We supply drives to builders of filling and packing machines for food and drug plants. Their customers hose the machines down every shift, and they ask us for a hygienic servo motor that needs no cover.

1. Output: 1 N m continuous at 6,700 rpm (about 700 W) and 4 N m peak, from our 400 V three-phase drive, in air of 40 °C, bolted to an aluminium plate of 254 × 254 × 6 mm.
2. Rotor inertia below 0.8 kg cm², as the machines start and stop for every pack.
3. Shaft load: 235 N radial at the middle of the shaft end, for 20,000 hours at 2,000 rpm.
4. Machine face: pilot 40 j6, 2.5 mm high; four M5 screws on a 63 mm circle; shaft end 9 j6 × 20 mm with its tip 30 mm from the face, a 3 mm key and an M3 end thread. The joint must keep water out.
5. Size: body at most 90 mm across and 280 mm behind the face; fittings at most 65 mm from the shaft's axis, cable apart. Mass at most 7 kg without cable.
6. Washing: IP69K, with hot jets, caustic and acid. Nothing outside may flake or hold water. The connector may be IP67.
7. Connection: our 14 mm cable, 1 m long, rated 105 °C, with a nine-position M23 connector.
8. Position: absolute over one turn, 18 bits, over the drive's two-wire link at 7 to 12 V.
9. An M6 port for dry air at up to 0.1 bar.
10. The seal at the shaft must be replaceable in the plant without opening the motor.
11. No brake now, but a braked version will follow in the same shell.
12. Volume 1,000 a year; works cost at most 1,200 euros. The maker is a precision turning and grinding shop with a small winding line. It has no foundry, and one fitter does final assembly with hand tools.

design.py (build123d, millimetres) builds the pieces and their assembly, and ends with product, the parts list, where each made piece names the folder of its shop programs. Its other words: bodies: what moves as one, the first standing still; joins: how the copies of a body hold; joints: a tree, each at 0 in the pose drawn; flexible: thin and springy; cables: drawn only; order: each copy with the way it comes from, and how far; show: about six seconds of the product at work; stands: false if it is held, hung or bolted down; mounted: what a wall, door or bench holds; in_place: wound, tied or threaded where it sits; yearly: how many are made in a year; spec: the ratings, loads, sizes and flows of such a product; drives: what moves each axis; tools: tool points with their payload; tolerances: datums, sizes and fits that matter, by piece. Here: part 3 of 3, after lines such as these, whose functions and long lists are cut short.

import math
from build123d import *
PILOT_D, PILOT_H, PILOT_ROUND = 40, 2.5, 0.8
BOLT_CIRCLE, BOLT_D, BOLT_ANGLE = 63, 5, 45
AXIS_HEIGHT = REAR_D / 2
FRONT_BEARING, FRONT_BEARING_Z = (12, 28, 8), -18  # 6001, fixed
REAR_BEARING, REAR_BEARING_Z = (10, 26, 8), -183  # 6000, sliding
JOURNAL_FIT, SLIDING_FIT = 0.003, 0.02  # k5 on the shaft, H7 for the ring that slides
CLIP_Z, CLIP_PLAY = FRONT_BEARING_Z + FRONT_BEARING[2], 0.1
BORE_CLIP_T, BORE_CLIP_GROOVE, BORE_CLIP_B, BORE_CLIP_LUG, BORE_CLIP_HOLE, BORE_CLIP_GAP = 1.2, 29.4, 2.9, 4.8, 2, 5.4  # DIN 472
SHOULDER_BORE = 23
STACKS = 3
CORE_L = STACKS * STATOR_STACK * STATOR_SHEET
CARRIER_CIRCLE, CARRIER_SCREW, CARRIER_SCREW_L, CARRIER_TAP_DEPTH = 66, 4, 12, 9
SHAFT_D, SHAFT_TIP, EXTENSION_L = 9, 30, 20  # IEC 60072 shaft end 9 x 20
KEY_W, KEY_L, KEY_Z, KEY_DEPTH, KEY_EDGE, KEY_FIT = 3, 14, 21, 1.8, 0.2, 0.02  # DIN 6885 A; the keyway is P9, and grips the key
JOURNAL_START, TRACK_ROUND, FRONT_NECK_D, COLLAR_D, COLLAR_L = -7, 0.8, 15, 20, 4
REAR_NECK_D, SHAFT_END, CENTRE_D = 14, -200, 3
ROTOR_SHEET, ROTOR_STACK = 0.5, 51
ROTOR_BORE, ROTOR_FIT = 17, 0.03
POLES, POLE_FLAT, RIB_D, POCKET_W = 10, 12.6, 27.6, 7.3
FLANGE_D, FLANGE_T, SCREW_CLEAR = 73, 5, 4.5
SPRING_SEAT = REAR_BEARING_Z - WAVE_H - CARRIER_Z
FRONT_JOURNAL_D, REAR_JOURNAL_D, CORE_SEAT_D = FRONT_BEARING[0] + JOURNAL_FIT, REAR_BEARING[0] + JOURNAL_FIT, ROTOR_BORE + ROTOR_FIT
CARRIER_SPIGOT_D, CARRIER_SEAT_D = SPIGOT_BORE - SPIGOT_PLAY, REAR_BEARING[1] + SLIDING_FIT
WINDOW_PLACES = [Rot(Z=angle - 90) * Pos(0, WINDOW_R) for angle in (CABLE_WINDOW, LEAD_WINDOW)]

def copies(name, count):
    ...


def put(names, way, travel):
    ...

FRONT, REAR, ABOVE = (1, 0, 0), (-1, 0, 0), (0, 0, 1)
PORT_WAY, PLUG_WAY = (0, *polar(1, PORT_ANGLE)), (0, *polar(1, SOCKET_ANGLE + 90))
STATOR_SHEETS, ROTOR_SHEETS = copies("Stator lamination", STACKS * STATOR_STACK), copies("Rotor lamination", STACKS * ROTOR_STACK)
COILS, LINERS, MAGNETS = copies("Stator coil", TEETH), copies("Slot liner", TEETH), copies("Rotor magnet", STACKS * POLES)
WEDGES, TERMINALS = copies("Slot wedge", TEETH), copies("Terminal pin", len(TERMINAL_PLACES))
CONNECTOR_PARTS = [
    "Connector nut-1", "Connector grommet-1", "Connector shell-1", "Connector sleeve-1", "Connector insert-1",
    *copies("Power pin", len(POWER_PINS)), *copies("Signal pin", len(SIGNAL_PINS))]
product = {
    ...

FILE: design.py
    "order": [
        {"group": "wound stator", "steps": [
            {"put": STATOR_SHEETS[:1]}, *[put(name, REAR, 2) for name in STATOR_SHEETS[1:]], put("End insulator-1", FRONT, 10), put(LINERS, REAR, CORE_L + 5),
            put("End insulator-2", REAR, 10), put(TERMINALS, REAR, 10), {"put": COILS, "in_place": "wound"}, put(WEDGES, REAR, CORE_L + 20),
            put("Connection ring-1", REAR, 10), put("Thermistor-1", REAR, 20)]},
        {"put": ["Housing-1"]}, put("@wound stator", REAR, 200), {"put": ["Potting-1"], "in_place": "poured"}, put("Spring pin-1", REAR, 35),
        put(["Front bearing inner ring-1", "Front bearing outer ring-1"], FRONT, 25), put("Bore circlip-1", FRONT, 15),
        *[{"group": f"rotor core {row + 1}", "steps": [
            {"put": [ROTOR_SHEETS[row * ROTOR_STACK]]}, *[put(name, REAR, 2) for name in ROTOR_SHEETS[row * ROTOR_STACK + 1:(row + 1) * ROTOR_STACK]],
            put(MAGNETS[row * POLES:(row + 1) * POLES], REAR, 30)]} for row in range(STACKS)],
        {"group": "rotor", "steps": [
            {"put": ["Shaft-1"]}, put("Balance ring-1", REAR, 160), *[put(f"@rotor core {row + 1}", REAR, 160) for row in range(STACKS)],
            put("Balance ring-2", REAR, 80), {"put": ["Rotor wrap-1"], "in_place": "wound"},
            put(["Rear bearing inner ring-1", "Rear bearing outer ring-1"], REAR, 30), put(["Encoder coupling-1", "Coupling claws-1"], REAR, 12), put("Set screw-1", ABOVE, 10)]},
        # The cable goes in while the housing is empty behind the stator; all wires are led out of its mouth.
        put("Gland seal-1", ABOVE, 10), put("Gland body-1", ABOVE, 15), put("Nut seal-1", ABOVE, 15), put("Shield ring-1", ABOVE, 20),
        put(["Cable jacket-1", "Cable braid-1"], ABOVE, 20), put("Gland insert-1", ABOVE, 90), put("Gland nut-1", ABOVE, 90), put(CONNECTOR_PARTS, ABOVE, 30),
        {"group": "carrier", "steps": [
            {"put": ["Rear carrier-1"]}, put([*copies("Window grommet", len(WINDOW_PLACES)), "Sensor grommet-1"], REAR, 20), put("Wave spring-1", FRONT, 20),
            put("Lead guard-1", FRONT, 10)]},
        # Against the magnets' pull the rotor goes in between the two centres of a guide, which reach it through the front bearing and through carrier and coupling.
        # A sleeve backs the front inner ring, so that no force passes the balls, and the centres let go only when the carrier is screwed down.
        put("@rotor", REAR, 270), put("@carrier", REAR, 100), put(copies("Carrier screw", 4), REAR, 35), put("Shaft circlip-1", FRONT, 45),
        # With the key upward and the encoder's hub at its zero, claws and notches stand in line.
        put(["Encoder body-1", "Encoder hub-1"], REAR, 35), put(copies("Encoder screw", 2), REAR, 35),
        put("Earth lug-1", REAR, 30), put("Earth washer-1", REAR, 30), put("Earth screw-1", REAR, 35),
        # The crimped contacts are clicked into their housings, and the phases are plugged together, outside the mouth.
        {"group": "phase connector", "steps": [{"put": ["Phase socket-1"]}, put("Phase plug-1", PLUG_WAY, 10)]},
        put("@phase connector", REAR, 35), put(copies("Socket screw", 2), REAR, 35), put(["Data plug-1", "Sensor plug-1"], REAR, 25),
        {"group": "cover", "steps": [{"put": ["Rear cover-1"]}, put("Cover seal-1", FRONT, 20)]}, put("@cover", REAR, 30),
        put(["Shaft seal-1", "Shaft seal O-ring-1"], FRONT, 40),
        put("Port seal-1", PORT_WAY, 10), put("Port plug-1", PORT_WAY, 15), put("Key-1", ABOVE, 10), put("Face O-ring-1", FRONT, 35)],
    "show": [
        {"move": {"shaft": 90}, "seconds": 0.8}, {"move": {"shaft": 180}, "seconds": 0.8}, {"move": {"shaft": -180}, "seconds": 1.4},
        {"move": {"shaft": 1080}, "seconds": 3, "steady": True}],
    "tolerances": {
        # The pilot is j6. The groove's wall, the shaft's shoulders and the carrier's faces set the wave spring's room and the encoder's coupling.
        "Housing": {"features": [
            {"at": [PILOT_D / 2, 0, PILOT_H / 2], "size": [-0.005, 0.011]},
            {"at": [(FRONT_BEARING[1] + BORE_CLIP_GROOVE) / 4, 0, CLIP_Z + BORE_CLIP_T + CLIP_PLAY], "place": 0.1}]},
        # The shaft's end is j6, and both journals lie within k5.
        "Shaft": {"features": [
            {"at": [SHAFT_D / 2, 0, KEY_Z], "size": [-0.002, 0.007]},
            *[{"at": [(bore + JOURNAL_FIT) / 2, 0, z + width / 2], "size": [0.001 - JOURNAL_FIT, 0.007 - JOURNAL_FIT]}
              for (bore, _, width), z in ((FRONT_BEARING, FRONT_BEARING_Z), (REAR_BEARING, REAR_BEARING_Z))],
            {"at": [(FRONT_JOURNAL_D + FRONT_NECK_D) / 4, 0, FRONT_BEARING_Z], "place": 0.05},
            {"at": [(REAR_JOURNAL_D + REAR_NECK_D) / 4, 0, REAR_BEARING_Z + REAR_BEARING[2]], "place": 0.05}]},
        "Rear carrier": {"features": [
            {"at": [(SHOULDER_BORE + CARRIER_SEAT_D) / 4, 0, SPRING_SEAT], "place": 0.05}, {"at": [-CARRIER_CIRCLE / 2, 0, -FLANGE_T], "place": 0.05}]},
        # Every sheet is tight on the shaft, from a new punch to a worn one.
        "Rotor lamination": {"features": [{"at": [0, -ROTOR_BORE / 2, ROTOR_SHEET / 2], "size": [-0.04, 0.013]}]}},
    "stands": False,
    "mounted": ["Housing-1"],
    # IP69K holds for the motor; the connector is IP67, and stays out of the jets
    "spec": {
        "grams": 6200, "volts": 400, "watts": 700, "ip": 69, "mates": [["Housing-1", f"PCD {BOLT_CIRCLE}"]],
        "loads": [{"on": "Shaft-1", "newtons": 235, "way": [0, 0, -1], "at": [SHAFT_TIP - EXTENSION_L / 2, 0, AXIS_HEIGHT]}, {"joint": "shaft", "newton_metres": 4}]},
}
